School suppliers who stock our electronics sets keep asking for a first robot, so I want a two-wheel sensor robot car that comes as a kit. Pupils of about eleven build it and wire the sensors to the motors themselves. The car then drives, turns away from a pale obstacle 5 cm ahead, and reacts to a torch and to a clap, with no computer and no programming. They get one flat screwdriver in the box and do no soldering. The next class takes it apart and builds it again, so the wheels have to push on and pull off by hand.

It's for classroom floors. One 9 V block battery should last half an hour. I want 0.25 m/s or better even as the battery fades, with 100 g riding on the deck on a level floor. Keep it under 400 g with its battery and within 210 x 210 mm on the floor, to suit the storage trays. Pupils will lean on it while plugging things in, so allow 20 N pressed on the middle of the deck. Schools already own hobby wheels and gearmotors with the 5.4 mm shaft that has two flats 3.7 mm apart, and ours must swap with them. The sensors connect by ordinary 2.54 mm jumper leads.

We expect 5,000 kits a year, and it has to be cheap. We're a small plastics moulder that also packs kits. Tool money is tight: a dedicated tool has to serve the three follow-up kits too. The bench can put small units together but has no time for fitting parts by hand. The deck should also have places for a second driven axle and a micro servo (13 x 23 mm opening) for those kits.

The designer's answer:

**What two wheels have to push**

I estimate the car at 355 g with its battery, a quarter of it on the nose support. A 100 g payload near the nose puts another 80 g there, so the nose carries about 1.7 N and the wheels 2.8 N. With 0.3 friction at the nose and 0.05 rolling resistance at the tyres, the drag is 0.3 x 1.7 + 0.05 x 2.8 = 0.65 N. On a 33 mm wheel radius that is 0.01 N m per wheel, or 0.02 N m when one wheel turns the car alone.

**What holds up the nose**

A swivelling castor wheel kicks the car sideways whenever it reverses. A fixed skid catches on floor joints. I use a 12.7 mm steel ball in a plastic cup, 130 mm ahead of the axle. It is 22.5 mm high, and three 25 mm spacers bring it to the deck's underside at 47.5 mm.

**A motor across the car, with four spur meshes**

A worm drive would waste torque, and the wheel could not turn it when a pupil pushes the car. A motor lying lengthwise needs a right-angle mesh, whose depth is hard to hold in a cheap case. With the motor parallel to the wheel shaft, every mesh is a spur pair at 11.5 mm centres. The two motors point at each other under the deck, with 33 mm between their tails.

The motor is a size 130 with a 13 ohm winding, 6,200 rpm at 6 V. Three meshes would give 18:1. At the 0.17 A to which the bridge limits a motor, that is 0.016 N m at the wheel, too little for turning on one wheel. The fourth mesh gives 34/12 x (33/13)³ = 46.3:1 and 0.036 N m. With the limit's tolerance it is 0.027 to 0.045 N m. Unloaded speed at 6 V is 134 rpm, or 0.46 m/s.

The hardest-worked teeth are the third gear's pinion: 19.5 N mm held over a 3.25 mm radius is 6 N. Acetal and nylon alternate along the train, so no mesh runs acetal on acetal. The 12- and 13-tooth pinions have a profile shift of +0.3 against undercut, and their mates -0.3, which keeps the centres.

The wheel is overhung. The output shaft therefore has a steel spindle moulded in as its inner journal, and the bore in the gear cover carries about 2.5 times the wheel load.

**Reacting without a program**

Plain transistor switches can only cut a motor's current, and the wheel coasts to a stop. A bridge chip has a forward and a reverse input for each motor, and brakes the motor when both are high. The light and sound boards rest high on the forward inputs, so the car drives on. Each infrared board feeds the far wheel's reverse input: that wheel brakes and the car turns away. If both boards see something, the car only stops. A torch cuts one motor's current, and a clap cuts the other's for about a second. Both inputs are then low and the wheel coasts to a stop, which is soon enough there. A trimmer on each sensor board sets its threshold. The bridge, regulator, fuse and sensor circuits aren't in the model yet.

The bridge is a MOSFET type, since a bipolar one takes 2.1 V from a fading battery. It also limits each motor to 0.17 A, or 0.2 A at the top of its tolerance. A fuse that holds 0.2 A trips only at 0.4 A. A motor held at 6 V draws no more than that, so it could sit and heat with 2 W. At the limit it is 0.5 W.

The infrared boards are turned 6 degrees outward. Each sits on two screws, as on one it could be knocked round. Their diodes end about 7 mm behind the foremost point of the nose, so the deck meets the wall first.

**A deck that serves later kits**

A moulded tray of this size needs a large tool and freezes the hole pattern. I laser-cut the deck from 3 mm PETG, 180 x 115 mm. Acrylic is stiffer, but it may crack if the car falls off a table, and its splinters can cut. The deck has 54 holes of 3.3 mm for M3, which include places for a front axle. A 13 x 23 mm opening takes a micro servo, and two 2.2 mm holes 28 mm apart take M2 screws through its ears. The sides narrow to a 77 mm waist, where the motor leads come up clear of the tyres.

Pressed with 20 N between axle and castor, the deck sees 20 x 60 x 70 / 130 = 646 N mm. Over a waist section of 77 x 3² / 6 = 116 mm³ that is 5.6 MPa, low for PETG even with a factor of three at a hole. The deck sags about 2.5 mm and springs back.

**Hanging the drives**

Moulded feet on the gear case would need left and right cases, or a second set that hangs unused. A Z-shaped bracket of 1.2 mm steel fits either side when turned round. Its foot has drawn, tapped holes, so two screws from above release a drive and nobody holds a nut under the deck. Pushing a wheel on with 40 N bends the fold by 40 x 14.5 = 580 N mm, about 100 MPa on a 24 mm width. DC01 sheet yields at 140 MPa or more, but the tapped holes leave 18 mm, or 134 MPa, so the foot has to be worked out for the tightest hub.

**Wheels that come off by hand**

A plain press fit varies too much between mouldings. The hub socket clears the shaft by 0.1 mm and its flats carry the torque. Two crush ribs 0.3 mm wide provide the grip, at an estimated 30 to 40 N. The rubber tyre is stretched 2% into grooves on the rim and needs no glue.

**Which parts earn a tool**

Gearmotor, wheel, bracket and castor go into all four kits, so their moulds and the bracket's progressive die are shared. Case, cover and rim are ABS; strap and castor are polypropylene. The walls of case and cover have 0.6 degrees of draft. The rim needs two slides for its tyre grooves. The large gears are gated in small wells, so the gate's stub needs no trimming. Motors, ball, pins, spacers and electrical parts are bought.

**Wires and order of building**

The bench closes the gearmotors, stakes the castor shut round its ball, fits the tyres and solders the boards and motor leads. The bridge's pins are only 0.65 mm apart, so the driver boards are bought with it already soldered on. Pupils screw eleven 10 mm standoffs to the deck, then add the castor, the drives, the boards and the wheels. Twelve jumpers link the four sensors to the driver board, and the battery goes on last, on a hook-and-loop pad. Every M3 screw is slotted, and fingers can hold the seven nuts. No board covers the bracket screws.

**Check against the brief**

- **Obstacle at 5 cm, torch and clap:** missed when both infrared boards see the obstacle: the driver board needs a lock that lets only one act. In a turn the outer nose corner swings to 40 mm ahead of where the nose stood, so the thresholds must allow for that. The rest is to be tested, including the stopping distance from the 0.57 m/s that a fresh battery gives. No computer is needed: met.
- **One screwdriver, no soldering by pupils, repeated building:** met for tools and access. Wear is to be tested.
- **Wheels by hand:** to be tested. At the loose limit of both mouldings the grip may fall to 10 to 20 N, and the ribs wear with use.
- **Shaft and jumper interfaces:** met, 5.4 mm with flats 3.7 mm apart, and 2.54 mm headers. Whether the schools' gearmotors fit our bracket isn't shown: their bolt holes and thickness must be compared.
- **Floor space:** met, 183 x 185 mm over the tyres, within 210 x 210 mm.
- **Mass:** 355 g by estimate, to be weighed.
- **Speed with 100 g:** met by calculation while the battery gives 6 V or more under load. Motor, bridge and the bridge's resistor have 14.6 ohm together, and 0.09 A through them takes 1.3 V. At 6 V that leaves 4.7 V of back-EMF, which gives 0.39 m/s against the 0.25 m/s asked. A bipolar bridge would leave 2.6 V, or about 0.2 m/s. The 5 V regulator is a low-dropout type that works down to about 5.5 V, where a plain one needs about 7 V.
- **Half an hour:** to be tested. The car draws 0.35 A, which is heavy for a 9 V block.
- **20 N on the deck:** met, 5.6 MPa in the deck, or 17 MPa at a hole, where PETG yields at about 50 MPa. It puts under 7 N on each wheel, about 35 MPa in the bracket.
- **Places for later kits:** met for the front axle, and for a micro servo whose screws sit 28 mm apart, as is usual for the 9 g size.
- **Cost:** not costed. Tools are shared as asked. Parts, tools and bench time must be priced for 5,000 kits a year before release.

The tests above come before release, and so do three more: a held motor's heat, a drop off a table and the speed at 6 V.

design.py (build123d, millimetres) builds the pieces and their assembly, and ends with product, the parts list, where each made piece names the folder of its shop programs. Its other words: bodies: what moves as one, the first standing still; joins: how the copies of a body hold; joints: a tree, each at 0 in the pose drawn; holds_by: the pair that keeps a setting, or hand, or load; couples: gears, screws, belts and cables; rolls: how it runs on the floor; cables: drawn only; order: each copy with the way it comes from, and how far; show: about six seconds of the product at work; slack: loose by nature, but captive; along: threaded on before the wire is fixed; beside: lies by the product; carries: the load of its use; yearly: how many are made in a year; spec: the ratings, loads, sizes and flows of such a product; drives: what moves each axis; tools: tool points with their payload. Part 1 of 2:

FILE: design.py
"""Two-wheel sensor robot car, built from its kit as an obstacle avoider. It drives toward -x; its left side is -y."""
from math import acos, atan2, cos, degrees, hypot, pi, radians, sin, sqrt, tan

from build123d import *


ON = (Align.CENTER, Align.CENTER, Align.MIN)
UNDER = (Align.CENTER, Align.CENTER, Align.MAX)
DRAFT = 0.6  # degrees, on moulded walls
ROOT_R = 0.35  # where a moulded wall meets its floor
EDGE_R = 0.5  # on moulded edges that show

# M3 hardware: every screw is slotted for the kit's screwdriver, and fingers hold the plain nuts
M3, M3_PITCH, M3_HOLE, M3_FLATS, NUT_H = 3, 0.5, 3.2, 5.5, 2.4
PAN_HEAD, SUNK_HEAD, SINK_D, SCREW_SLOT = (5.6, 1.8), (5.5, 1.65), 6.3, (0.8, 0.7)  # ISO 1580 and ISO 2009
SHORT_SCREW, MOTOR_SCREW, CASTOR_SCREW = 6, 20, 40

# Wheel
TYRE_D, WHEEL_W, TREAD_DEPTH, TREAD_PITCHES = 66, 26, 1.1, 25
TYRE_WALL, SIDEWALL, SHOULDER_R, SHOULDER_W = 1.7, 2.8, 3.4, 5.2
SHOULDER_ARC = 10.4  # degrees of each pitch that a shoulder block covers
CHEVRON_L, CHEVRON_W, CHEVRON_LEAN, CHEVRON_GAP = 5.4, 5.8, 3.6, 0.6
BEAD_GRIP = 0.5  # the beads are stretched over the barrel by this much a side
RIM_D, BARREL_D, RIM_WALL, LIP_W, REBATE = 51, 47.8, 1.5, 1.5, 0.5
BEAD_RIB_H, BEAD_RIB_W = 1.2, 1.2
LEDGE_D, LEDGE_Z = 40, 20
SPOKES, SPOKE_Z, SPOKE_ROOT_R, SPOKE_TIP_R, SPOKE_TIP_W, SPOKE_FILLET = 5, 24.2, 11.2, 22.8, 6.4, 1.5
DIMPLE_R, DIMPLE_D = 15, 2.2
DISH_D, DISH_FLOOR_D, DISH_Z = 18, 15, 18.7
HUB_CAP_D, HUB_CAP_H, STUD_R, STUD_D, STUD_H = 9.6, 2, 6.15, 1.5, 1.5
HUB_D, HUB_OUT, HUB_CORE_D, HUB_SOCKET_L = 8, 1, 3.2, 8.5
HUB_PLAY = 0.1  # the socket clears the shaft's rounds and flats; the flats carry the torque
HUB_GRIP, HUB_RIB_W, HUB_RIB_Z = 0.15, 0.3, (2, 3.5)  # two crush ribs, as moulded, with their ramp from the mouth: a wheel goes on and off with about 40 N

# Gearmotor, in its own frame: z along the output shaft from the case's inner face, the motor toward -x
MODULE, SHIFT, BACKLASH = 0.5, 0.3, 0.12
LONG_TIPS = 0.08  # the wheels' teeth reach this much further: the contact ratio is 1.6, and 1.3 with all play taken up
MOTOR_TEETH, FIRST_TEETH, PINION_TEETH, WHEEL_TEETH = 12, 34, 13, 33
CENTRES = MODULE * (PINION_TEETH + WHEEL_TEETH) / 2
PIN_X, MOTOR_X = -CENTRES, -2 * CENTRES
RATIO = FIRST_TEETH / MOTOR_TEETH * (WHEEL_TEETH / PINION_TEETH) ** 3  # 46.3
FIRST_Z, SECOND_Z, THIRD_Z = (1.8, 3.9, 6.7), (4.3, 6.4, 9.5), (6.8, 9.2, 12.7)  # foot, top of wheel, top of pinion
OUTPUT_Z, PINION_Z, END_PLAY = (9.6, 12.5), (0.4, 4), 0.15
GATE_R, WELL_D, WELL_FLOOR_D, WELL_DEPTH = 5, 2.4, 2, 0.5  # each wheel of the train is gated in a well, clear of its thrust face, which takes the gate's vestige
PIN_D, PIN_L, PIN_Z, PLAY = 2, 16, -0.6, 0.1  # the play is that of a greased bore on a ground pin
PIN_FIT, PIN_END_GAP = 0.05, 0.25  # of the gear pin in its blind bores
SPINDLE_Z = 1.4  # a second such pin is moulded into the output shaft as its inner journal
SHAFT_D, SHAFT_FLATS, SHAFT_OUT, FLATS_L = 5.4, 3.7, 9, 8  # the standard shaft of toy TT and BO wheels
SHAFT_CORE_D, SHAFT_CORE_L = 1.9, 5
CASE_FRONT, CASE_BACK, CASE_W, CASE_T, CASE_R = -32, 10.5, 22.8, 14.4, 2
CASE_WALL, SEAM = 1.3, 10.4
BOLT_X, BOLT_PITCH, BOLT_BOSS_R = 7.7, 17.5, 2.5
CASE_SCREW_X, CASE_SCREW_PITCH, CASE_SCREW_SINK, CASE_SCREW_SINK_D = -20, 16.4, 1.8, 4.1
PILOT_D, SCREW_BOSS_R, SCREW_HOLE = 1.6, 2.1, 2.2  # for 2 mm tapping screws
DOWEL_X, DOWEL_PITCH, DOWEL_D, DOWEL_HOLE, DOWEL_H = -29, 16.8, 1.9, 2, 2.5
PEG_D, PEG_H = 4.2, 2
SOCKET_D, SOCKET_FLATS, SOCKET_L, SOCKET_PLAY = 22.7, 17.8, 16, 0.1
MOTOR_SEAT, SEAT_RIB, PINION_HOLE = 5.5, 1, 8.2
NOSE_FIT, TAIL_FIT = 0.1, 0.1  # the case centres the motor by its nose, the strap by its tail
LUG_PITCH, LUG_W, LUG_H = 26, 4.2, 7.5
STRAP_T, STRAP_W, STRAP_IN, STRAP_SPLAY, EAR_T, EAR_D, STRAP_END_T = 1.2, 9, 8.75, 0.35, 2.4, 5.6, 1.5
CROWN_GAP, CROWN_PAD_D, CROWN_PAD_PITCH, CROWN_BOW = 0.3, 2.4, 14, 0.3  # two pads bow the strap's crown, which presses the motor on its seat with about 11 N

# Size 130 motor
MOTOR_D, MOTOR_FLATS, CAN_L, CAP_L, CAN_T = 20, 15, 20, 5, 0.6
NOSE_D, NOSE_H, TAIL_D, TAIL_H, CAP_NOTCH_W, CAP_KEY_L = 6, 1.6, 10, 2, 3.6, 2  # nose and tail are the standard bosses of size 130
ROTOR_SHAFT_D, ROTOR_OUT, ROTOR_TAIL = 2, 9.5, 0.8
KNURL_L, KNURL_GROOVES = 4, 10
BUSH_D, BUSH_L, MAGNET_BORE, MAGNET_Z = 4.8, 1.8, 13.2, (-15, -3)
CORE_D, CORE_Z, COMMUTATOR_D, COMMUTATOR_Z = 12.6, (-13.5, -4.5), 4, (-23, -17.5)
TAG_Y, TAG_W, TAG_OUT, TAG_T, TAG_Z = 5.8, 1.8, 3, 0.3, -22

# Motor bracket
BRACKET_T, BRACKET_R, BRACKET_W, BRACKET_H, FOOT_L, BRACKET_LIP = 1.2, 1, 24, 29, 12, 4.5
FOOT_HOLE, FOOT_PITCH, BRACKET_BORE, BRACKET_CORNER = 7, 15.2, 7, 2
NOTCH_X, NOTCH_FLOOR, NOTCH_MOUTH, NOTCH_R = 7.3, 4.4, 9, 1
FOOT_COLLAR_H = 1.1  # the foot's holes are drawn out and tapped, so a drive goes on and comes off from above

# Castor, heights from the floor
BALL_D, BALL_PLAY, CASTOR_D, CASTOR_H, CASTOR_PCD = 12.7, 0.2, 37, 22.5, 28.5
CUP_FLANGE_T, LID_FLANGE_T, CASTOR_WALL, CUP_BORE, CUP_LIP_Z, PLUNGER_Z = 2.5, 2, 1.5, 18, 3.2, 11
STAKE_D, STAKE_HOLE, STAKE_HEAD, STAKE_HEAD_H = 2, 2.2, (4, 3.2), 0.9  # three studs of the lid clock it on the cup and are staked hot under its flange
KEEPER_D, KEEPER_BORE = 0.6, 2.9  # three ribs in each of the lid's holes bite on the thread and keep the screw from dropping out
SPACER_D, LONG_SPACER = 6, 25
SHORT_SPACER = 10  # threaded standoffs carry the boards

# Plate
PLATE_L, PLATE_W, PLATE_T, NOSE_R, NOSE_CORNER, TAIL_CORNER = 180, 115, 3, 140, 22, 14
PLATE_HOLE = 3.3
WAIST_L, WAIST_DEPTH, WAIST_END_R = 80, 19, 12
WINDOW_X, WINDOW, SLOT_X, SLOT = -73, (13, 23), -57.3, (3, 26)
SERVO_HOLE, SERVO_PITCH = 2.2, 28  # for M2 screws through the ears of a 9 g servo in the window
END_HOLE_X, AXLE_X, FRONT_AXLE_X = 84.5, 60, -49.3
BRACKET_ROWS, FRONT_BRACKET_ROWS = (43, 53), (39.2, 49.4)
INFRARED_AT, SOUND_AT = (-35.5, 24.6), (END_HOLE_X, 33)  # the holes that these boards are screwed to
SENSOR_HOLES = [(-END_HOLE_X, 7.5), (-82.5, 27), (-73.3, 18), (-52.7, 41), (-52.9, 48.7), (-44.3, 43.4), INFRARED_AT, (16, 14.2), (44, 40.7), (43, 46.5), (76, 49), SOUND_AT]  # each on both sides
AXLE_Z = TYRE_D / 2
PLATE_Z = AXLE_Z + BRACKET_H / 2
DECK = PLATE_Z + PLATE_T
CASTOR_X = CASTOR_PCD / 2 - END_HOLE_X
CASTOR_PAIR = (END_HOLE_X - 0.75 * CASTOR_PCD, CASTOR_PCD / 2 * sin(radians(60)))  # the tail has the same three holes

# Boards, each about its middle
BOARD_T, BOARD_HOLE, PITCH, LEAD_HOLE, HEAVY_LEAD_HOLE = 1.6, 3.1, 2.54, 1, 1.3
BOARD_Z = DECK + SHORT_SPACER
DRIVER, DRIVER_HOLES, DRIVER_X = (38.5, 61), (33, 56), -2.2
DRIVER_HEADERS = {"raw": (-17.3, 15.2, 5), "5 V": (-14.6, 15.2, 5), "ground": (17.2, -5.4, 5), "left out": (12.2, 16.4, 2), "left in": (12.2, 5.9, 2), "right out": (-9.8, 16.4, 2), "right in": (-9.8, 5.9, 2)}  # x, y, pins
POWER_SWITCH_AT, TERMINAL_AT, REGULATOR_AT = (-1.2, -8.1), (-13, -8.2), (8.3, -10.2)
TAB_HOLE, TAB_REACH = 3.5, 16.66  # under the tab of a TO-220 that lies flat
INFRARED, INFRARED_HOLE_PITCH, INFRARED_HOLE_Y = (22.6, 34), 17.5, 14.3
INFRARED_HEADER_AT, INFRARED_TRIMMER_AT, EMITTER_AT, RECEIVER_AT = (-1.7, 12.7), (-3.5, 5.5), (-5.2, -13.2), (3.4, -13.2)
INFRARED_SPLAY = 6  # degrees that each board is turned outward on its two screws; its diodes end behind the plate's nose, which takes the knocks
LIGHT, LIGHT_HOLES, LIGHT_AT = (29, 40), [(-12, -17.2), (9.3, -17.2)], (44.2, -14.5)
LIGHT_HEADER_AT, LIGHT_TRIMMER_AT, INVERT_SWITCH_AT = (2.4, -14.3), (4.4, -4.7), (-8.5, 13.1)
SOUND, SOUND_HOLE = (27.5, 46), (-10.6, 20.3)
SOUND_HEADER_AT, SOUND_TRIMMER_AT, MICROPHONE_AT = (7.3, -16.7), (-0.4, -8.2), (0.6, 18)
SOUND_PAD, SOUND_PAD_AT = (7, 9), (0, -18)  # a foam foot under the free end

# Bought electrical parts
HEADER_PIN, HEADER_GRIP, HEADER_OUT, HEADER_TAIL = 0.64, 0.04, 6, 3
PLUG_W, PLUG_L, WIRE_D = 2.5, 14, 1.3
DIODE_D, DIODE_L, DIODE_REACH, DIODE_Z, LEAD_D = 5, 8.6, 12, 3, 0.5
SWITCH_W, SWITCH_H, SWITCH_OUT, SWITCH_STEM, SWITCH_TRAVEL, SWITCH_LATCHED, SWITCH_ROWS = 8.5, 8.5, 13.5, (3.6, 3.6), 2.5, 1.5, 5
TERMINAL_PITCH, TERMINAL_FRONT, TERMINAL_BACK, TERMINAL_H, TERMINAL_CAGE, TERMINAL_WIRE_Z = 5, 4, 3.6, 10, 3.8, 3.6
TRIMMER, TRIMMER_LIFT, TRIMMER_H, TRIMMER_PINS = (6.4, 6.8), 1.5, 4, 5
TRIMMER_ROTOR_D, TRIMMER_ROTOR_H, TRIMMER_RIVET_D, TRIMMER_TURN = 6.2, 2.4, 1.2, 200
MICROPHONE_D, MICROPHONE_H, MICROPHONE_LIFT = 9.7, 4.5, 3.5
BATTERY_W, BATTERY_T, BATTERY_L, BATTERY_STUD_H, STUD_PITCH, BATTERY_STUD_D, BATTERY_SOCKET_D = 26.5, 17.5, 46.2, 2.3, 12.7, 5.8, 8.6  # IEC 6F22
BATTERY_AT, TAPE = (85, 25), (36, 20, 1)  # the battery's heel on the plate, and its hook-and-loop pad
SNAP_L, SNAP_W, SNAP_T, SNAP_TAB = 26, 15.5, 2.6, (9, 3)
SNAP_RIVET_D, SNAP_RIVET_L = 3, 1.6

# Screwdriver
HANDLE_L, HANDLE_D, NECK_D, COLLAR_L, SLEEVE_L, SLEEVE_D = 65, 12.6, 9.5, 9.5, 42.5, 5.4
BLADE_D, BLADE_OUT, BLADE_IN, BLADE_TIP_L, BLADE_TIP_T = 3, 77, 40, 12, 0.5
SCREWDRIVER_AT, SPARE_SPACER_AT = (-48, -106), (-60, -106)


def polar(r, angle):
    return r * cos(angle), r * sin(angle)


def downward(z):
    """A sketch plane at height z that extrudes toward -z."""
    return Plane((0, 0, z), x_dir=(1, 0, 0), z_dir=(0, 0, -1))


def lean(height):
    return height * tan(radians(DRAFT))


def pair(x, pitch):
    return (x, pitch / 2), (x, -pitch / 2)


def spot(place, x=0, y=0, z=0):
    return [round(v, 3) for v in (place * Pos(x, y, z)).position]


LEFT_MOTOR, RIGHT_MOTOR = MOTORS = [Pos(AXLE_X, side * (BRACKET_ROWS[0] + FOOT_HOLE), AXLE_Z) * Rot(-90 * side, 0, 0) for side in (-1, 1)]
BRACKETS = [LEFT_MOTOR, RIGHT_MOTOR * Rot(0, 0, 180)]
CANS = [place * Pos(MOTOR_X, 0, -MOTOR_SEAT) for place in MOTORS]
WHEELS = [place * Pos(0, 0, CASE_T + SHAFT_OUT - FLATS_L + HUB_OUT) for place in MOTORS]
CASTOR = Pos(CASTOR_X, 0, 0) * Rot(0, 0, 180)
ON_DRIVER = Pos(DRIVER_X, 0, BOARD_Z) * Rot(0, 0, -90)
ON_INFRARED = [Pos(INFRARED_AT[0], side * INFRARED_AT[1], BOARD_Z) * Rot(0, 0, -90 - side * INFRARED_SPLAY) * Pos(-side * INFRARED_HOLE_PITCH / 2, -INFRARED_HOLE_Y, 0) for side in (-1, 1)]
ON_LIGHT = Pos(*LIGHT_AT, BOARD_Z)
ON_SOUND = Pos(SOUND_AT[0], -SOUND_AT[1], BOARD_Z) * Rot(0, 0, 180) * Pos(-SOUND_HOLE[0], -SOUND_HOLE[1], 0)
ON_BATTERY = Location(Plane((*BATTERY_AT, DECK + TAPE[2] + BATTERY_T / 2), x_dir=(0, -1, 0), z_dir=(-1, 0, 0)))
ON_SCREWDRIVER = Pos(*SCREWDRIVER_AT, HANDLE_D / 2) * Rot(0, 90, 0)

DRIVER_FIXINGS = [(sx * DRIVER_HOLES[0] / 2, sy * DRIVER_HOLES[1] / 2) for sx in (-1, 1) for sy in (-1, 1)]
INFRARED_FIXINGS = [(side * INFRARED_HOLE_PITCH / 2, INFRARED_HOLE_Y) for side in (-1, 1)]
BOARD_FIXINGS = [(ON_DRIVER, DRIVER_FIXINGS), *[(place, INFRARED_FIXINGS) for place in ON_INFRARED], (ON_LIGHT, LIGHT_HOLES), (ON_SOUND, [SOUND_HOLE])]
BOARD_SCREWS = [tuple(spot(place, *hole)[:2]) for place, holes in BOARD_FIXINGS for hole in holes]
FOOT_SCREWS = [(AXLE_X + end * FOOT_PITCH / 2, side * BRACKET_ROWS[0]) for side in (-1, 1) for end in (-1, 1)]
CASTOR_SCREWS = [(-END_HOLE_X, 0), *pair(-CASTOR_PAIR[0], 2 * CASTOR_PAIR[1])]
BRACKET_HOLES = [(x + end * FOOT_PITCH / 2, y) for x, rows in ((AXLE_X, BRACKET_ROWS), (FRONT_AXLE_X, FRONT_BRACKET_ROWS)) for y in rows for end in (-1, 1)]
PLATE_HOLES = sorted({*BOARD_SCREWS, *CASTOR_SCREWS, *[(-x, y) for x, y in CASTOR_SCREWS], *[(x, side * y) for x, y in BRACKET_HOLES + SENSOR_HOLES for side in (-1, 1)]})


# ---- Chassis

def make_plate():
    half, straight = PLATE_W / 2, WAIST_L / 2 - WAIST_END_R
    waist_r = (straight ** 2 + WAIST_DEPTH ** 2 - WAIST_END_R ** 2) / (2 * (WAIST_DEPTH - WAIST_END_R))
    blend = waist_r / (waist_r - WAIST_END_R)
    join_x, join_y = straight * blend, half + (waist_r - WAIST_DEPTH) * (1 - blend)
    with BuildPart() as plate:
        with BuildSketch() as outline:
            Rectangle(PLATE_L, PLATE_W)
            with Locations((NOSE_R - PLATE_L / 2, 0)):
                Circle(NOSE_R, mode=Mode.INTERSECT)
            fillet([v for v in outline.vertices() if v.X < 0 and abs(v.Y) > half - 1], NOSE_CORNER)
            fillet(outline.vertices().group_by(Axis.X)[-1], TAIL_CORNER)
            with BuildLine():  # the waist: three tangent arcs
                RadiusArc((-WAIST_L / 2, half), (-join_x, join_y), -WAIST_END_R)
                ThreePointArc((-join_x, join_y), (0, half - WAIST_DEPTH), (join_x, join_y))
                RadiusArc((join_x, join_y), (WAIST_L / 2, half), -WAIST_END_R)
                Line((WAIST_L / 2, half), (-WAIST_L / 2, half))
            waist = make_face(mode=Mode.SUBTRACT)
            mirror(waist, Plane.XZ, mode=Mode.SUBTRACT)
            for x, size in ((WINDOW_X, WINDOW), (SLOT_X, SLOT)):
                with Locations((x, 0)):
                    Rectangle(*size, mode=Mode.SUBTRACT)
            with Locations(*PLATE_HOLES):
                Circle(PLATE_HOLE / 2, mode=Mode.SUBTRACT)
            with Locations(*pair(WINDOW_X, SERVO_PITCH)):
                Circle(SERVO_HOLE / 2, mode=Mode.SUBTRACT)
        extrude(amount=PLATE_T)
    return plate.part


def make_bracket():
    """A Z of sheet: the web lies on the gear case, the foot under the plate, and the lip stiffens the free edge."""
    top, t = BRACKET_H / 2, BRACKET_T
    with BuildPart() as bracket:
        with BuildSketch(Plane.YZ) as section:
            Polygon((top, -FOOT_L), (top, 0), (t - top, 0), (t - top, BRACKET_LIP), (-top, BRACKET_LIP), (-top, -t), (top - t, -t), (top - t, -FOOT_L), align=None)
            for corners, radius in (([(top, 0), (-top, -t)], BRACKET_R + t), ([(top - t, -t), (t - top, 0)], BRACKET_R)):
                fillet([v for v in section.vertices() if (round(v.X, 3), round(v.Y, 3)) in corners], radius)
        extrude(amount=BRACKET_W / 2, both=True)
        ends = bracket.edges().filter_by(Axis.Y).group_by(Axis.Z)
        fillet(ends[0] + ends[-1], BRACKET_CORNER)
        with BuildSketch():
            Circle(BRACKET_BORE / 2)
            with GridLocations(BOLT_X, BOLT_PITCH, 3, 2):
                Circle(M3_HOLE / 2)
        extrude(amount=-t, mode=Mode.SUBTRACT)
        with BuildSketch() as notch:  # either notch clears the strap's lug
            Polygon((NOTCH_X, NOTCH_FLOOR / 2), (NOTCH_X, -NOTCH_FLOOR / 2), (BRACKET_W / 2, -NOTCH_MOUTH / 2), (BRACKET_W / 2, NOTCH_MOUTH / 2), align=None)
            fillet(notch.vertices().group_by(Axis.X)[0], NOTCH_R)
            mirror(about=Plane.YZ)
        extrude(amount=-t, mode=Mode.SUBTRACT)
        with Locations(Plane.XZ.offset(-top)), Locations((-FOOT_PITCH / 2, -FOOT_HOLE), (FOOT_PITCH / 2, -FOOT_HOLE)):
            Cylinder((M3 + t) / 2, t + FOOT_COLLAR_H, align=ON)
            Cylinder(M3 / 2, t + FOOT_COLLAR_H, align=ON, mode=Mode.SUBTRACT)
    return bracket.part


def make_castor_cup():
    centre, seat = BALL_D / 2, BALL_D / 2 + BALL_PLAY
    top, outer = CASTOR_H - LID_FLANGE_T, seat + CASTOR_WALL
    lip_in, lip_out = (sqrt(r ** 2 - (centre - CUP_LIP_Z) ** 2) for r in (seat, outer))
    with BuildPart() as cup:
        with BuildSketch(Plane.XZ):
            with BuildLine():
                RadiusArc((lip_out, CUP_LIP_Z), (outer, centre), -outer)
                Polyline((outer, centre), (CUP_BORE / 2 + CASTOR_WALL - 0.4, top - CUP_FLANGE_T), (CASTOR_D / 2 - 0.1, top - CUP_FLANGE_T), (CASTOR_D / 2, top), (CUP_BORE / 2, top), (seat, centre))
                RadiusArc((seat, centre), (lip_in, CUP_LIP_Z), seat)
                Line((lip_in, CUP_LIP_Z), (lip_out, CUP_LIP_Z))
            make_face()
        revolve(axis=Axis.Z)
        with Locations(downward(top - CUP_FLANGE_T)):
            with PolarLocations(CASTOR_PCD / 2, 3):
                CounterSinkHole(M3_HOLE / 2, SINK_D / 2, CUP_FLANGE_T, counter_sink_angle=90)
        with Locations(downward(top)), PolarLocations(CASTOR_PCD / 2, 3, start_angle=60):  # for the lid's studs
            Cylinder(STAKE_HOLE / 2, CUP_FLANGE_T, align=ON, mode=Mode.SUBTRACT)
            Cone(STAKE_HOLE / 2 + 0.3, STAKE_HOLE / 2, 0.3, align=ON, mode=Mode.SUBTRACT)
    return cup.part


def make_castor_lid(staked=True):
    """Its hollow plunger centres in the cup and bears on the ball. Its studs are moulded long, and staking spreads their ends into heads."""
    centre, seat = BALL_D / 2, BALL_D / 2 + BALL_PLAY / 2
    under, dome = CASTOR_H - LID_FLANGE_T, seat + CASTOR_WALL
    seat_z = centre - BALL_PLAY / 2
    mouth = sqrt(seat ** 2 - (PLUNGER_Z - seat_z) ** 2)
    floor = PLUNGER_Z + CASTOR_WALL
    foot = sqrt(dome ** 2 - (floor - seat_z) ** 2)
    root, tip = CUP_BORE / 2 - 0.1, seat + 0.5
    wide, narrow = STAKE_HEAD
    stud_end = STAKE_HEAD_H * (wide ** 2 + wide * narrow + narrow ** 2) / (3 * STAKE_D ** 2)
    with BuildPart() as lid:
        with BuildSketch(Plane.XZ) as section:
            with BuildLine():
                RadiusArc((0, BALL_D), (mouth, PLUNGER_Z), seat)
                Polyline((mouth, PLUNGER_Z), (tip, PLUNGER_Z), (root, under), (CASTOR_D / 2, under), (CASTOR_D / 2 - 0.1, CASTOR_H), (root - CASTOR_WALL + 0.2, CASTOR_H), (tip - CASTOR_WALL + 0.3, floor), (foot, floor))
                RadiusArc((foot, floor), (0, BALL_D + CASTOR_WALL), -dome)
                Line((0, BALL_D + CASTOR_WALL), (0, BALL_D))
            make_face()
            fillet(section.vertices().group_by(Axis.Y)[-1], EDGE_R)
        revolve(axis=Axis.Z)
        with BuildSketch(Plane.XY.offset(under)):
            with PolarLocations(CASTOR_PCD / 2, 3):
                Circle(M3_HOLE / 2)
                with PolarLocations((KEEPER_BORE + KEEPER_D) / 2, 3):
                    Circle(KEEPER_D / 2, mode=Mode.SUBTRACT)
        extrude(amount=LID_FLANGE_T, mode=Mode.SUBTRACT)
        with Locations(downward(under - CUP_FLANGE_T)), PolarLocations(CASTOR_PCD / 2, 3, start_angle=60):
            Cylinder(STAKE_D / 2, CUP_FLANGE_T, align=UNDER)
            if staked:
                Cone(wide / 2, narrow / 2, STAKE_HEAD_H, align=ON)
            else:
                Cone(STAKE_D / 2, STAKE_D / 2 - lean(stud_end), stud_end, align=ON)
    return lid.part


# ---- Wheel: z from the inner edge outward

def flatted(d, flats):
    """A round with two flats that face along x."""
    with BuildSketch(mode=Mode.PRIVATE) as section:
        Circle(d / 2)
        Rectangle(flats, d + 1, mode=Mode.INTERSECT)
    return section.sketch


def star(inset=0):
    corners = []
    for k in range(SPOKES):
        angle, tip = 2 * pi * k / SPOKES, atan2(SPOKE_TIP_W / 2, SPOKE_TIP_R)
        corners += [polar(SPOKE_TIP_R, angle - tip), polar(SPOKE_TIP_R, angle + tip), polar(SPOKE_ROOT_R, angle + pi / SPOKES)]
    with BuildSketch(mode=Mode.PRIVATE) as outline:
        Polygon(*corners, align=None)
        if inset:
            offset(amount=-inset, kind=Kind.INTERSECTION)
        else:
            fillet([v for v in outline.vertices() if hypot(v.X, v.Y) < SPOKE_ROOT_R + 1], SPOKE_FILLET)
    return outline.sketch


def make_rim():
    lip, barrel, bore = RIM_D / 2, BARREL_D / 2, BARREL_D / 2 - RIM_WALL
    ledge_top, rib = LEDGE_Z + RIM_WALL, SIDEWALL + 0.1
    groove = [(lip, 0), (lip, LIP_W - 0.2), (barrel, LIP_W), (barrel, rib), (barrel + BEAD_RIB_H, rib + 0.15), (barrel + BEAD_RIB_H, rib + BEAD_RIB_W - 0.15), (barrel, rib + BEAD_RIB_W)]
    crest, floor = (SHAFT_D - HUB_GRIP) / 2, (SHAFT_D + HUB_PLAY) / 2
    mouth = floor + lean(HUB_SOCKET_L)
    rib_arc = degrees(HUB_RIB_W / crest)
    with BuildPart() as crush_rib:
        with BuildSketch(Plane.XZ):
            Polygon((mouth, HUB_RIB_Z[0]), (mouth, HUB_SOCKET_L), (crest, HUB_SOCKET_L), (crest, HUB_RIB_Z[1]), align=None)
        revolve(axis=Axis.Z, revolution_arc=rib_arc)
    with BuildPart() as socket:  # for the TT shaft: parallel flats, drafted rounds
        Cone(mouth, floor, HUB_SOCKET_L, align=ON)
        Box(SHAFT_FLATS + HUB_PLAY, HUB_D, HUB_SOCKET_L, align=ON, mode=Mode.INTERSECT)
    with BuildPart() as rim:
        with BuildSketch(Plane.XY.offset(LEDGE_Z)):  # the star of spokes, sloping off at its tips
            add(star())
        extrude(amount=SPOKE_Z - LEDGE_Z)
        draft(rim.faces().sort_by(Axis.Z)[1:-1], Plane.XY.offset(LEDGE_Z), 3)
        fillet(rim.faces().sort_by(Axis.Z)[-1].edges(), EDGE_R)
        with BuildSketch(Plane.XZ):
            Polygon((bore - 1.4, SPOKE_Z), (lip, SPOKE_Z - 4), (lip, SPOKE_Z), align=None)
        revolve(axis=Axis.Z, mode=Mode.SUBTRACT)
        with BuildSketch(Plane.XY.offset(LEDGE_Z)):  # cored from behind
            add(star(RIM_WALL))
            Circle(LEDGE_D / 2 - 0.5, mode=Mode.INTERSECT)
            Circle(DISH_D / 2 + RIM_WALL, mode=Mode.SUBTRACT)
        extrude(amount=SPOKE_Z - LEDGE_Z - RIM_WALL, taper=3, mode=Mode.SUBTRACT)
        with BuildSketch(Plane.XZ) as section:  # barrel, with a groove for each bead
            Polygon(*groove, *[(r, WHEEL_W - z) for r, z in reversed(groove)], (barrel, WHEEL_W), (barrel - 0.1, WHEEL_W - REBATE), (bore + 0.3, WHEEL_W - REBATE),
                    (bore, ledge_top + 0.6), (LEDGE_D / 2 + 0.1, ledge_top), (LEDGE_D / 2, LEDGE_Z), (bore, LEDGE_Z), (bore + lean(LEDGE_Z) + 0.1, 0), align=None)
            fillet([section.vertices().sort_by_distance(corner)[0] for corner in ((lip, WHEEL_W), (bore + 0.3, WHEEL_W - REBATE))], EDGE_R)
        revolve(axis=Axis.Z)
        with BuildSketch(Plane.XZ):  # back of the dish, and the hub
            Polygon((0, -HUB_OUT), (HUB_D / 2, -HUB_OUT), (HUB_D / 2 + lean(DISH_Z) + 0.1, DISH_Z - RIM_WALL), (DISH_FLOOR_D / 2 + RIM_WALL - 0.4, DISH_Z - RIM_WALL),
                    (DISH_FLOOR_D / 2 + RIM_WALL + 0.4, LEDGE_Z), (0, LEDGE_Z), align=None)
        revolve(axis=Axis.Z)
        with BuildSketch(Plane.XZ) as dish:
            Polygon((0, DISH_Z + HUB_CAP_H), (HUB_CAP_D / 2 - 0.1, DISH_Z + HUB_CAP_H), (HUB_CAP_D / 2, DISH_Z), (DISH_FLOOR_D / 2, DISH_Z), (DISH_D / 2, SPOKE_Z), (0, SPOKE_Z), align=None)
            fillet(dish.vertices().sort_by_distance((HUB_CAP_D / 2, DISH_Z + HUB_CAP_H))[0], 0.7)
            fillet(dish.vertices().sort_by_distance((DISH_FLOOR_D / 2, DISH_Z))[0], EDGE_R)
        revolve(axis=Axis.Z, mode=Mode.SUBTRACT)
        fillet([edge for edge in rim.edges().filter_by(GeomType.CIRCLE) if abs(edge.radius - DISH_D / 2) < 0.01], EDGE_R)
        with Locations((0, 0, DISH_Z)), PolarLocations(STUD_R, 4, start_angle=15):
            Cone(STUD_D / 2, STUD_D / 2 - 0.1, STUD_H, align=ON)
        fillet(rim.edges(Select.LAST).group_by(Axis.Z)[-1], EDGE_R)
        with Locations((0, 0, SPOKE_Z)), PolarLocations(DIMPLE_R, SPOKES):
            Cone(DIMPLE_D / 4, DIMPLE_D / 2, 0.4, align=UNDER, mode=Mode.SUBTRACT)
        with Locations((0, 0, -HUB_OUT)):
            add(socket.part, mode=Mode.SUBTRACT)
        chamfer(rim.faces().sort_by(Axis.Z)[0].inner_wires()[0].edges(), 0.3)
        with Locations((0, 0, -HUB_OUT)), PolarLocations(0, 2, start_angle=90 - rib_arc / 2):  # a crush rib on each round
            add(crush_rib.part)
        with Locations((0, 0, HUB_SOCKET_L - HUB_OUT)):
            Cone(HUB_CORE_D / 2, HUB_CORE_D / 2 - 0.2, DISH_Z - HUB_SOCKET_L + HUB_OUT + 0.5, align=ON, mode=Mode.SUBTRACT)
    return rim.part


def make_tyre():
    tread, base = TYRE_D / 2, TYRE_D / 2 - TREAD_DEPTH
    bead, heel, crown = BARREL_D / 2 - BEAD_GRIP, RIM_D / 2, TYRE_D / 2 - TREAD_DEPTH - TYRE_WALL
    middle, pitch = WHEEL_W / 2, 360 / TREAD_PITCHES
    with BuildPart() as shoulder:
        with BuildSketch(Plane.XZ):
            with BuildLine():
                Polyline((tread - 0.2, SHOULDER_W), (base - 0.6, SHOULDER_W), (base - SHOULDER_R + 0.6, 1), (base - SHOULDER_R + 1.2, 0.1))
                RadiusArc((base - SHOULDER_R + 1.2, 0.1), (tread - 0.3, 2.8), -SHOULDER_R)
                Line((tread - 0.3, 2.8), (tread - 0.2, SHOULDER_W))
            make_face()
        revolve(axis=Axis.Z, revolution_arc=SHOULDER_ARC)
    with BuildPart() as chevron:
        with BuildSketch(Plane.YZ.offset(base - 1)):
            near, far = middle - CHEVRON_GAP, middle - CHEVRON_GAP - CHEVRON_W
            Polygon((-CHEVRON_L / 2 - CHEVRON_LEAN / 2, far), (CHEVRON_L / 2 - CHEVRON_LEAN / 2, far), (CHEVRON_L / 2 + CHEVRON_LEAN / 2, near), (CHEVRON_LEAN / 2 - CHEVRON_L / 2, near), align=None)
        extrude(amount=TREAD_DEPTH + 2)
        Cylinder(tread, WHEEL_W, rotation=(0, 0, 180), align=ON, mode=Mode.INTERSECT)
    blocks = [shoulder.part, chevron.part]
    blocks += [mirror(block, Plane.XY.offset(middle)).rotate(Axis.Z, pitch / 2) for block in blocks]
    with BuildPart() as tyre:
        with BuildSketch(Plane.XZ) as carcass:
            side = [(crown, SIDEWALL), (bead, SIDEWALL), (bead, LIP_W), (heel, LIP_W - 0.2), (heel, 0), (base, 0)]
            Polygon(*side, *[(r, WHEEL_W - z) for r, z in reversed(side)], align=None)
            fillet(carcass.vertices().group_by(Axis.X)[-1], SHOULDER_R)
            fillet([v for v in carcass.vertices() if abs(v.X - crown) < 0.01], 1.2)
        revolve(axis=Axis.Z)
        add([block.rotate(Axis.Z, k * pitch) for k in range(TREAD_PITCHES) for block in blocks])
    return tyre.part


# ---- Gearmotor

def teeth(count, shift, phase=0):
    """Involute spur teeth of 20 degrees; at phase 0 a tooth points along +x."""
    pitch_r, pressure = MODULE * count / 2, radians(20)
    longer, deeper = (LONG_TIPS, 0) if shift < 0 else (0, LONG_TIPS)
    base, tip, root = pitch_r * cos(pressure), pitch_r + MODULE * (1 + shift) + longer, pitch_r - MODULE * (1.25 - shift) - deeper
    thick = MODULE * (pi / 2 + 2 * shift * tan(pressure)) - BACKLASH / 2

    def half(r):
        angle = acos(min(base / r, 1))
        return thick / (2 * pitch_r) + tan(pressure) - pressure - tan(angle) + angle

    foot = root + MODULE / 4  # the rounded root lies below the mate's tips
    start = max(base, foot)
    radii = (start, (start + tip) / 2, tip)
    with BuildSketch(mode=Mode.PRIVATE) as outline:
        with BuildLine():
            for k in range(count):
                here, there = (2 * pi * (k + phase + step) / count for step in (0, 1))
                for side in (-1, 1):
                    ThreePointArc(*[polar(r, here + side * half(r)) for r in radii])
                    if start > foot:
                        Line(polar(foot, here + side * half(start)), polar(start, here + side * half(start)))
                ThreePointArc(polar(tip, here - half(tip)), polar(tip, here), polar(tip, here + half(tip)))
                ThreePointArc(polar(foot, here + half(start)), polar(root, (here + there) / 2), polar(foot, there - half(start)))
        make_face()
    return outline.sketch


def compound_gear(count, heights, phase=0):
    (foot, step, top), bore = heights, PIN_D + PLAY
    wheel, pinion = teeth(count, -SHIFT, phase), teeth(PINION_TEETH, SHIFT)
    with BuildPart() as gear:
        with BuildSketch(Plane.XY.offset(foot)):
            add(wheel)
        extrude(amount=step - foot)
        with BuildSketch(Plane.XY.offset(step)):
            add(pinion)
        extrude(amount=top - step)
        with BuildSketch(Plane.XZ):  # bore with a lead-in
            Polygon((0, foot), (bore / 2, foot), (bore / 2, top - 0.3), (bore / 2 + 0.3, top), (0, top), align=None)
        revolve(axis=Axis.Z, mode=Mode.SUBTRACT)
        with Locations((GATE_R, 0, foot)):  # the gate's well
            Cone(WELL_D / 2, WELL_FLOOR_D / 2, WELL_DEPTH, align=ON, mode=Mode.SUBTRACT)
    return gear.part


def make_first_gear():
    return compound_gear(FIRST_TEETH, FIRST_Z, 0.5)


def make_second_gear():
    return compound_gear(WHEEL_TEETH, SECOND_Z)


def make_third_gear():
    return compound_gear(WHEEL_TEETH, THIRD_Z)


def make_pinion():
    (foot, top), bore = PINION_Z, ROTOR_SHAFT_D - 0.05  # pressed on the knurl of the rotor's shaft
    outline = teeth(MOTOR_TEETH, SHIFT)
    with BuildPart() as pinion:
        with BuildSketch(Plane.XY.offset(foot)):
            add(outline)
        extrude(amount=top - foot)
        with BuildSketch(Plane.XZ):
            Polygon((0, foot), (bore / 2 + 0.3, foot), (bore / 2, foot + 0.3), (bore / 2, top), (0, top), align=None)
        revolve(axis=Axis.Z, mode=Mode.SUBTRACT)
    return pinion.part


def make_output_shaft():
    (foot, top), end = OUTPUT_Z, CASE_T + SHAFT_OUT
    outline, spindle = teeth(WHEEL_TEETH, -SHIFT), make_gear_pin()
    with BuildPart() as shaft:
        with BuildSketch(Plane.XY.offset(foot)):
            add(outline)
        extrude(amount=top - foot)
        with Locations((0, 0, top)):
            Cone(SHAFT_D / 2 + lean(end - FLATS_L - top), SHAFT_D / 2, end - FLATS_L - top, align=ON)
        with BuildSketch(Plane.XY.offset(end - FLATS_L)):
            add(flatted(SHAFT_D, SHAFT_FLATS))
        extrude(amount=FLATS_L)
        with Locations((0, 0, SPINDLE_Z)):  # moulded round the spindle
            add(spindle, mode=Mode.SUBTRACT)
        chamfer(shaft.faces().sort_by(Axis.Z)[-1].edges(), 0.3)
        with Locations((0, 0, end)):
            Cone(SHAFT_CORE_D / 2 - lean(SHAFT_CORE_L), SHAFT_CORE_D / 2, SHAFT_CORE_L, align=UNDER, mode=Mode.SUBTRACT)
        with Locations((GATE_R, 0, foot)):  # the gate's well
            Cone(WELL_D / 2, WELL_FLOOR_D / 2, WELL_DEPTH, align=ON, mode=Mode.SUBTRACT)
    return shaft.part


def case_outline(inset):
    with BuildSketch(mode=Mode.PRIVATE) as outline:
        with Locations(((CASE_FRONT + CASE_BACK) / 2, 0)):
            RectangleRounded(CASE_BACK - CASE_FRONT - 2 * inset, CASE_W - 2 * inset, CASE_R - inset)
    return outline.sketch


def gear_room(screw_boss_r):
    """The hollow of case and cover at their seam, between the bosses of bolts, screws and dowels."""
    wall = case_outline(CASE_WALL + lean(SEAM))
    with BuildSketch(mode=Mode.PRIVATE) as room:
        add(wall)
        for x, pitch, r, out in ((BOLT_X, BOLT_PITCH, BOLT_BOSS_R, 1), (DOWEL_X, DOWEL_PITCH, SCREW_BOSS_R, -1)):
            with Locations(*pair(x + out * r, pitch + 2 * r)):
                RectangleRounded(4 * r, 4 * r, r, mode=Mode.SUBTRACT)
        with Locations(*pair(CASE_SCREW_X, CASE_SCREW_PITCH + 2 * screw_boss_r)):
            SlotOverall(4 * screw_boss_r, 2 * screw_boss_r, rotation=90, mode=Mode.SUBTRACT)
    return room.sketch


def make_gear_case():
    outline, room = case_outline(0), gear_room(SCREW_BOSS_R)
    mouth, pilot = 2 * (SOCKET_PLAY + lean(SOCKET_L - MOTOR_SEAT)), (NOSE_D + NOSE_FIT) / 2
    with BuildPart() as case:
        extrude(outline, SEAM, taper=DRAFT)
        with BuildSketch(downward(SEAM)):
            add(room)
        extrude(amount=SEAM - CASE_WALL, taper=DRAFT, mode=Mode.SUBTRACT)
        fillet(case.faces().filter_by(Plane.XY).sort_by(Axis.Z)[1].edges(), ROOT_R)
        with BuildSketch(downward(0)):  # the motor's socket
            with Locations((MOTOR_X, 0)):
                add(flatted(SOCKET_D, SOCKET_FLATS))
        extrude(amount=SOCKET_L, taper=DRAFT)
        with BuildSketch(downward(0)):  # two lugs for the strap
            with Locations((MOTOR_X, 0)):
                SlotOverall(LUG_PITCH + LUG_W, LUG_W)
        extrude(amount=LUG_H, taper=DRAFT)
        with BuildSketch(Plane.XY.offset(-SOCKET_L)):
            with Locations((MOTOR_X, 0)):
                add(flatted(MOTOR_D + mouth, MOTOR_FLATS + mouth))
        extrude(amount=SOCKET_L, taper=DRAFT, mode=Mode.SUBTRACT)
        fillet(case.faces().sort_by(Axis.Z)[0].outer_wire().edges(), ROOT_R)
        with BuildSketch(downward(0)):  # four ribs that the motor stands on
            with Locations((MOTOR_X, 0)):
                Rectangle(MOTOR_FLATS + 1, SEAT_RIB + 0.1)
                Rectangle(SEAT_RIB + 0.1, MOTOR_D + 1)
        extrude(amount=MOTOR_SEAT, taper=DRAFT)
        with Locations((MOTOR_X, 0, -MOTOR_SEAT)):  # the pilot for the motor's nose
            Cone(pilot + CASE_WALL, PINION_HOLE / 2 + 1, MOTOR_SEAT, align=ON)
            Cylinder(pilot, MOTOR_SEAT, align=ON, mode=Mode.SUBTRACT)
            Cone(pilot + 0.3, pilot, 0.3, align=ON, mode=Mode.SUBTRACT)
        with Locations((0, 0, CASE_WALL)):  # bearing of the output shaft's spindle
            Cylinder(PEG_D / 2, SECOND_Z[0] - END_PLAY - CASE_WALL, align=ON)
        with Locations((PIN_X, 0, CASE_WALL)):
            Cylinder(PEG_D / 2, FIRST_Z[0] - END_PLAY - CASE_WALL, align=ON)
        for x, d, floor, top in ((0, PIN_D + PLAY, SPINDLE_Z - 2 * PIN_END_GAP, SECOND_Z[0] - END_PLAY), (PIN_X, PIN_D + PIN_FIT, PIN_Z - PIN_END_GAP, FIRST_Z[0] - END_PLAY)):
            with Locations((x, 0, top)):
                Cylinder(d / 2, top - floor, align=UNDER, mode=Mode.SUBTRACT)
                Cone(d / 2, d / 2 + 0.3, 0.3, align=UNDER, mode=Mode.SUBTRACT)
        with Locations((MOTOR_X, 0)):
            Cylinder(PINION_HOLE / 2, CASE_WALL, align=ON, mode=Mode.SUBTRACT)
        with Locations(*pair(BOLT_X, BOLT_PITCH)):
            Cone((M3_HOLE - lean(SEAM)) / 2, (M3_HOLE + lean(SEAM)) / 2, SEAM, align=ON, mode=Mode.SUBTRACT)
        with Locations((0, 0, SEAM)):
            depth = SEAM - 2 * CASE_WALL
            with Locations(*pair(CASE_SCREW_X, CASE_SCREW_PITCH)):
                Cone((PILOT_D - lean(depth)) / 2, (PILOT_D + lean(depth)) / 2, depth, align=UNDER, mode=Mode.SUBTRACT)
                Cone(PILOT_D / 2, PILOT_D / 2 + 0.3, 0.3, align=UNDER, mode=Mode.SUBTRACT)
            with Locations(*pair(DOWEL_X, DOWEL_PITCH)):
                Cone(DOWEL_HOLE / 2 - lean(depth), DOWEL_HOLE / 2, depth, align=UNDER, mode=Mode.SUBTRACT)
        with Locations((MOTOR_X, 0, -LUG_H)), GridLocations(LUG_PITCH, 1, 2, 1):
            Cone(PILOT_D / 2, PILOT_D / 2 - lean(LUG_H - CASE_WALL), LUG_H - CASE_WALL, align=ON, mode=Mode.SUBTRACT)
    return case.part


def make_gear_cover():
    outline, room = case_outline(lean(SEAM)), gear_room(CASE_SCREW_SINK_D / 2 + 1)
    ceiling = CASE_T - CASE_WALL
    with BuildPart() as hollow:
        with BuildSketch(Plane.XY.offset(SEAM)):
            add(room)
        extrude(amount=ceiling - SEAM)
        draft(hollow.faces().sort_by(Axis.Z)[1:-1], Plane.XY.offset(SEAM), DRAFT)
        fillet(hollow.faces().sort_by(Axis.Z)[-1].edges(), ROOT_R)
    with BuildPart() as cover:
        with BuildSketch(Plane.XY.offset(SEAM)):
            add(outline)
        extrude(amount=CASE_T - SEAM, taper=DRAFT)
        fillet(cover.faces().sort_by(Axis.Z)[-1].edges(), 0.4)
        add(hollow.part, mode=Mode.SUBTRACT)
        with Locations((PIN_X, 0, THIRD_Z[2] + END_PLAY)):  # the peg holds the gear pin's outer end
            Cylinder(PEG_D / 2, CASE_T + PEG_H - THIRD_Z[2] - END_PLAY, align=ON)
        with Locations((0, 0, SEAM)), Locations(*pair(DOWEL_X, DOWEL_PITCH)):
            Cylinder(DOWEL_D / 2, DOWEL_H, align=UNDER)
        heights = cover.edges().group_by(Axis.Z)
        chamfer(heights[0] + heights[-1], 0.3)
        with Locations((0, 0, OUTPUT_Z[1] + END_PLAY)):
            Cylinder(SHAFT_D / 2 + CASE_WALL, ceiling - OUTPUT_Z[1], align=ON)
        for x, d, mouth, top in ((0, SHAFT_D + 2 * lean(CASE_T + SHAFT_OUT - FLATS_L - OUTPUT_Z[1]) + PLAY, OUTPUT_Z[1] + END_PLAY, CASE_T), (PIN_X, PIN_D + PIN_FIT, THIRD_Z[2] + END_PLAY, PIN_Z + PIN_L + PIN_END_GAP)):
            with Locations((x, 0, mouth)):
                Cylinder(d / 2, top - mouth, align=ON, mode=Mode.SUBTRACT)
                Cone(d / 2 + 0.3, d / 2, 0.3, align=ON, mode=Mode.SUBTRACT)
        with Locations((0, 0, CASE_T)):
            with Locations(*pair(BOLT_X, BOLT_PITCH)):
                Hole(M3_HOLE / 2)
            with Locations(*pair(CASE_SCREW_X, CASE_SCREW_PITCH)):
                CounterBoreHole(SCREW_HOLE / 2, CASE_SCREW_SINK_D / 2, CASE_SCREW_SINK)
    return cover.part


def make_strap():
    """A hat about the motor's axis: its ears are screwed on the case's lugs, and its crown springs against the end cap."""
    crown = -MOTOR_SEAT - CAN_L - CAP_L - CROWN_GAP
    end, splay = crown - STRAP_END_T, STRAP_SPLAY
    inside, outside = STRAP_IN + splay, STRAP_IN + splay + STRAP_T
    with BuildPart() as strap:
        with BuildSketch(downward(-LUG_H)):
            Rectangle(2 * outside, STRAP_W + 2 * splay)
        extrude(amount=-end - LUG_H, taper=degrees(atan2(splay, -end - LUG_H)))
        with BuildSketch(Plane.XZ):
            Polygon((-inside, -LUG_H), (-STRAP_IN, crown), (STRAP_IN, crown), (inside, -LUG_H), align=None)
        extrude(amount=STRAP_W, both=True, mode=Mode.SUBTRACT)
        with BuildSketch(Plane.XY.offset(end)):
            add(flatted(MOTOR_D, 2 * STRAP_IN))
        extrude(amount=STRAP_END_T)
        with BuildSketch(downward(-LUG_H)):
            SlotOverall(LUG_PITCH + EAR_D, EAR_D)
            Rectangle(2 * inside + STRAP_T, MOTOR_D, mode=Mode.SUBTRACT)
            with GridLocations(LUG_PITCH, 1, 2, 1):
                Circle(SCREW_HOLE / 2, mode=Mode.SUBTRACT)
        extrude(amount=EAR_T)
        fillet(strap.faces().sort_by(Axis.Z)[0].edges(), EDGE_R)
        with Locations((0, 0, crown)):
            Cylinder((TAIL_D + TAIL_FIT) / 2, STRAP_END_T, align=UNDER, mode=Mode.SUBTRACT)
            Cone((TAIL_D + TAIL_FIT) / 2, (TAIL_D + TAIL_FIT) / 2 + 0.3, 0.3, align=UNDER, mode=Mode.SUBTRACT)
            with GridLocations(1, CROWN_PAD_PITCH, 1, 2):
                Cone(CROWN_PAD_D / 2, CROWN_PAD_D / 2 - 0.3, CROWN_GAP + CROWN_BOW, align=ON)
    return strap.part


# ---- The bought motor: its front on z = 0, its shaft along +z

def make_motor_can():
    with BuildPart() as can:
        extrude(flatted(MOTOR_D, MOTOR_FLATS), -CAN_L)
        fillet(can.faces().sort_by(Axis.Z)[-1].edges(), 0.8)
        with BuildSketch(downward(-CAN_T)):
            add(flatted(MOTOR_D - 2 * CAN_T, MOTOR_FLATS - 2 * CAN_T))
        extrude(amount=CAN_L, mode=Mode.SUBTRACT)
        Cylinder(NOSE_D / 2, NOSE_H, align=ON)
        with Locations((0, 0, NOSE_H - 0.4)):
            Cylinder(BUSH_D / 2, BUSH_L, align=UNDER, mode=Mode.SUBTRACT)
            Cylinder(ROTOR_SHAFT_D / 2 + 0.3, 0.4, align=ON, mode=Mode.SUBTRACT)
        with Locations((0, 0, -CAN_L)):  # notches that key the end cap
            Box(CAP_NOTCH_W + 1, MOTOR_D + 1, CAP_KEY_L, align=ON, mode=Mode.SUBTRACT)
    return can.part

def make_motor_end_cap():
    back = -CAN_L - CAP_L
    with BuildPart() as cap:
        with BuildSketch(Plane.XY.offset(back)):
            add(flatted(MOTOR_D, MOTOR_FLATS))
        extrude(amount=CAP_L + CAP_KEY_L)
        fillet(cap.faces().sort_by(Axis.Z)[0].edges(), 0.6)
        with BuildSketch(Plane.XY.offset(-CAN_L)):
            Rectangle(MOTOR_D + 1, MOTOR_D + 1)
            Rectangle(CAP_NOTCH_W + 1, MOTOR_D + 1, mode=Mode.SUBTRACT)
            add(flatted(MOTOR_D - 2 * CAN_T, MOTOR_FLATS - 2 * CAN_T), mode=Mode.SUBTRACT)
        extrude(amount=CAP_KEY_L, mode=Mode.SUBTRACT)
        with BuildSketch(Plane.XY.offset(back + 1.2)):
            add(flatted(MOTOR_D - 4.4, MOTOR_FLATS - 3.2))
        extrude(amount=CAP_L + CAP_KEY_L, mode=Mode.SUBTRACT)
        with Locations((0, 0, back)):
            Cylinder(TAIL_D / 2, TAIL_H, align=UNDER)
            with GridLocations(1, MOTOR_D, 1, 2):  # grooves for the crimping tool
                Box(CAP_NOTCH_W, 2, CAP_L + 1, align=ON, mode=Mode.SUBTRACT)
        with Locations((0, 0, back + 1.2)):
            Cylinder(BUSH_D / 2, BUSH_L, align=UNDER, mode=Mode.SUBTRACT)
            Hole(ROTOR_SHAFT_D / 2 + 0.2, CAP_L)
        with Locations((-MOTOR_FLATS / 2, 0, TAG_Z)), GridLocations(1, 2 * TAG_Y, 1, 2):
            Box(6, TAG_W, TAG_T, mode=Mode.SUBTRACT)
    return cap.part


def make_motor_brush():
    """The solder tag, and the leaf that lies on the commutator."""
    tip, leaf = -MOTOR_FLATS / 2 - TAG_OUT, COMMUTATOR_D / 2
    with BuildPart() as brush:
        with BuildSketch():
            with Locations((tip + 3, TAG_Y)):
                SlotOverall(6, TAG_W)
            with Locations((tip + TAG_W / 2, TAG_Y)):
                Circle(0.4, mode=Mode.SUBTRACT)
            Polygon((-5.6, TAG_Y - 0.5), (-5, TAG_Y - 0.9), (-2, leaf), (2, leaf), (2, leaf + 0.3), (-1.8, leaf + 0.3), (-4.8, TAG_Y - 0.6), (-5.2, TAG_Y), align=None)
        extrude(amount=TAG_T / 2, both=True)
    return brush.part


def make_motor_magnet():
    with BuildPart() as magnet:
        with BuildSketch(Plane.XY.offset(MAGNET_Z[0])):
            add(flatted(MOTOR_D - 2 * CAN_T, MOTOR_FLATS - 2 * CAN_T))
            Circle(MAGNET_BORE / 2, mode=Mode.SUBTRACT)
            with Locations((0, 2.5)):
                Rectangle(MOTOR_D, MOTOR_D, align=(Align.CENTER, Align.MIN), mode=Mode.INTERSECT)
        extrude(amount=MAGNET_Z[1] - MAGNET_Z[0])
    return magnet.part


def make_motor_bush():
    with BuildPart() as bush:
        Cylinder(BUSH_D / 2, BUSH_L, align=UNDER)
        Hole(ROTOR_SHAFT_D / 2 + 0.02)
    return bush.part


def make_motor_rotor():
    """Shaft and three-pole core."""
    tail = -CAN_L - CAP_L - TAIL_H - ROTOR_TAIL
    with BuildPart() as rotor:
        with Locations((0, 0, tail)):
            Cylinder(ROTOR_SHAFT_D / 2, ROTOR_OUT - tail, align=ON)
        chamfer(rotor.edges().filter_by(GeomType.CIRCLE), 0.2)
        with BuildSketch(downward(ROTOR_OUT)):  # straight knurl; its crests, rolled up to 2.15, are drawn at the shaft's size
            with PolarLocations(ROTOR_SHAFT_D / 2, KNURL_GROOVES):
                Rectangle(0.2, 0.2, rotation=45)
        extrude(amount=KNURL_L, mode=Mode.SUBTRACT)
        with BuildSketch(Plane.XY.offset(CORE_Z[0])):
            Circle(CORE_D / 2)
            Circle(CORE_D / 2 - 0.9, mode=Mode.SUBTRACT)
            with PolarLocations(CORE_D / 2, 3, start_angle=60):
                Rectangle(3, 1.8, mode=Mode.SUBTRACT)
            with PolarLocations(CORE_D / 4 - 0.3, 3):
                Rectangle(CORE_D / 2 - 0.6, 2)
            Circle(COMMUTATOR_D / 2)
        extrude(amount=CORE_Z[1] - CORE_Z[0])
        for z in (-CAN_T - 1.1, COMMUTATOR_Z[0] - 0.7):  # thrust collars
            with Locations((0, 0, z)):
                Cylinder(COMMUTATOR_D / 2 - 0.3, 1 if z > CORE_Z[1] else 0.7, align=ON)
    return rotor.part


def make_motor_winding():
    """Three coils and their commutator."""
    middle, length = sum(CORE_Z) / 2, CORE_Z[1] - CORE_Z[0]
    with BuildPart() as winding:
        for k in range(3):
            with BuildSketch(Plane.YZ.rotated((0, 0, 120 * k)).offset(COMMUTATOR_D / 2)):
                with Locations((0, middle)):
                    RectangleRounded(5.2, length + 3.6, 2)
                    Rectangle(2, length, mode=Mode.SUBTRACT)
            extrude(amount=2.6)
        with Locations((0, 0, COMMUTATOR_Z[0])):
            Cylinder(COMMUTATOR_D / 2, COMMUTATOR_Z[1] - COMMUTATOR_Z[0], align=ON)
        with Locations((0, 0, COMMUTATOR_Z[1])):
            Cylinder(COMMUTATOR_D / 2 + 1, CORE_Z[0] - 1.2 - COMMUTATOR_Z[1], align=ON)
        Hole(ROTOR_SHAFT_D / 2, CAN_L + CAP_L)
    return winding.part


# ---- Boards, bare; the holes are those of the parts that are pieces of their own

def row(x, y, count, along_y=False, pitch=PITCH):
    steps = [pitch * (k - (count - 1) / 2) for k in range(count)]
    return [(x, y - step) if along_y else (x + step, y) for step in steps]


def switch_pins(x, y):
    return [*row(x, y + SWITCH_ROWS / 2, 3), *row(x, y - SWITCH_ROWS / 2, 3)]


def trimmer_pins(x, y):
    reach = TRIMMER_PINS / 2
    return [(x - reach, y + reach), (x, y - reach), (x + reach, y + reach)]


def bare_board(size, fixings, leads, *others):
    with BuildPart() as board:
        with BuildSketch():
            Rectangle(*size)
            for places, d in ((fixings, BOARD_HOLE), (leads, LEAD_HOLE), *others):
                with Locations(*places):
                    Circle(d / 2, mode=Mode.SUBTRACT)
        extrude(amount=BOARD_T)
    return board.part


def make_driver_board():
    leads = [pin for x, y, count in DRIVER_HEADERS.values() for pin in row(x, y, count, True)] + switch_pins(*POWER_SWITCH_AT)
    return bare_board(DRIVER, DRIVER_FIXINGS, leads, (row(*TERMINAL_AT, 2, True, TERMINAL_PITCH), HEAVY_LEAD_HOLE), ([(REGULATOR_AT[0], REGULATOR_AT[1] - TAB_REACH)], TAB_HOLE))


def make_infrared_board():
    return bare_board(INFRARED, INFRARED_FIXINGS, row(*INFRARED_HEADER_AT, 3) + trimmer_pins(*INFRARED_TRIMMER_AT) + row(*EMITTER_AT, 2) + row(*RECEIVER_AT, 2))


def make_light_board():
    return bare_board(LIGHT, LIGHT_HOLES, row(*LIGHT_HEADER_AT, 3) + trimmer_pins(*LIGHT_TRIMMER_AT) + switch_pins(*INVERT_SWITCH_AT))


def make_sound_board():
    return bare_board(SOUND, [SOUND_HOLE], row(*SOUND_HEADER_AT, 3) + trimmer_pins(*SOUND_TRIMMER_AT) + row(*MICROPHONE_AT, 2))


# ---- Bought electrical parts; a board's top is z = 0

def make_header(count):
    with BuildPart() as bar:
        with BuildSketch():
            Rectangle(count * PITCH, PITCH)
            with GridLocations(PITCH, PITCH, count + 1, 2):  # where the strip snaps
                Rectangle(PITCH / 4, PITCH / 4, rotation=45, mode=Mode.SUBTRACT)
            with Locations(*row(0, 0, count)):
                Rectangle(HEADER_PIN - HEADER_GRIP, HEADER_PIN - HEADER_GRIP, mode=Mode.SUBTRACT)
        extrude(amount=PITCH)
    return bar.part


def make_header_pin():
    with BuildPart() as pin:
        with Locations((0, 0, -HEADER_TAIL)):
            Box(HEADER_PIN, HEADER_PIN, HEADER_TAIL + PITCH + HEADER_OUT, align=ON)
        ends = pin.faces().sort_by(Axis.Z)
        chamfer(ends[0].edges() + ends[-1].edges(), 0.15)
    return pin.part


def make_trimmer():
    """A 6 mm open preset: its base, its three legs and the rivet that the rotor turns on."""
    with BuildPart() as trimmer:
        with Locations((0, 0, TRIMMER_LIFT)):
            Box(*TRIMMER, TRIMMER_H - TRIMMER_LIFT, align=ON)
        chamfer(trimmer.edges().filter_by(Axis.Z).group_by(Axis.Y)[0], 1.5)
        with Locations((0, 0, TRIMMER_LIFT)), Locations(*trimmer_pins(0, 0)):
            Box(0.7, 0.3, TRIMMER_LIFT + HEADER_TAIL, align=UNDER)
        with Locations((0, 0, TRIMMER_H)):
            Cylinder(TRIMMER_RIVET_D / 2, 0.8, align=ON)
            with Locations((0, 0, 0.8)):
                Cylinder(TRIMMER_RIVET_D / 2 + 0.3, 0.3, align=ON)
    return trimmer.part


def make_trimmer_rotor():
    with BuildPart() as rotor:
        with Locations((0, 0, TRIMMER_H)):
            Cylinder(TRIMMER_ROTOR_D / 2, TRIMMER_ROTOR_H, align=ON)
        fillet(rotor.edges().sort_by(Axis.Z)[-1], 0.3)
        with Locations((0, 0, TRIMMER_H + 0.78)):
            Box(BLADE_D + 1, 0.9, TRIMMER_ROTOR_H, align=ON, mode=Mode.SUBTRACT)  # for the screwdriver
            Cylinder(TRIMMER_RIVET_D / 2 + 0.35, TRIMMER_ROTOR_H, align=ON, mode=Mode.SUBTRACT)
        Hole(TRIMMER_RIVET_D / 2 + 0.03, TRIMMER_H + TRIMMER_ROTOR_H)
    return rotor.part


def make_jumper_socket():
    with BuildPart() as socket:
        Box(PLUG_W, PLUG_W, PLUG_L, align=ON)
        Box(HEADER_PIN - HEADER_GRIP, HEADER_PIN - HEADER_GRIP, HEADER_OUT + 1, align=ON, mode=Mode.SUBTRACT)  # the contact grips a 0.64 mm header pin
        with Locations((0, 0, PLUG_L)):
            Box(WIRE_D + 0.3, WIRE_D + 0.3, 3, align=UNDER, mode=Mode.SUBTRACT)
        with Locations((0, -PLUG_W / 2, PLUG_L / 2 - 1)):  # window of the contact's latch
            Box(1.4, 0.6, 4, mode=Mode.SUBTRACT)
    return socket.part


def make_diode():
    """A 5 mm diode that looks toward -y on leads which the user bends to aim it."""
    with BuildPart() as diode:
        with Locations(Plane.XZ.offset(DIODE_REACH)), Locations((0, DIODE_Z)):
            Cylinder(DIODE_D / 2, DIODE_L, align=ON)
            fillet(diode.edges().sort_by(Axis.Y)[0], DIODE_D / 2 - 0.1)
            Cylinder(DIODE_D / 2 + 0.4, 1, align=ON)
        for x, _ in row(0, 0, 2):
            with BuildLine():
                FilletPolyline((x, 0, -HEADER_TAIL), (x, 0, DIODE_Z), (x, -DIODE_REACH - 0.5, DIODE_Z), radius=1.2)
            with BuildSketch(Plane.XY.offset(-HEADER_TAIL)):
                with Locations((x, 0)):
                    Rectangle(LEAD_D, LEAD_D)
            sweep()
    return diode.part


def make_switch_body():
    with BuildPart() as body:
        Box(SWITCH_W, SWITCH_W, SWITCH_H, align=ON)
        chamfer(body.faces().sort_by(Axis.Z)[-1].edges(), 0.3)
        with Locations((0, 0, SWITCH_H * 0.4)), GridLocations(1, SWITCH_W, 1, 2):  # windows where the housing snaps on its base
            Box(SWITCH_W * 0.4, 0.4, 1.4, mode=Mode.SUBTRACT)
        with Locations((0, 0, SWITCH_H)):
            Box(SWITCH_STEM[0] + 0.2, SWITCH_STEM[1] + 0.2, 3, mode=Mode.SUBTRACT)
        with Locations((0, 0, SWITCH_H - 0.7)):  # room for the stem's foot
            Box(SWITCH_STEM[0] + 1.2, SWITCH_STEM[1] + 1.2, SWITCH_TRAVEL + 1.1, align=UNDER, mode=Mode.SUBTRACT)
        with Locations(*switch_pins(0, 0)):
            Box(0.6, 0.3, HEADER_TAIL, align=UNDER)
    return body.part
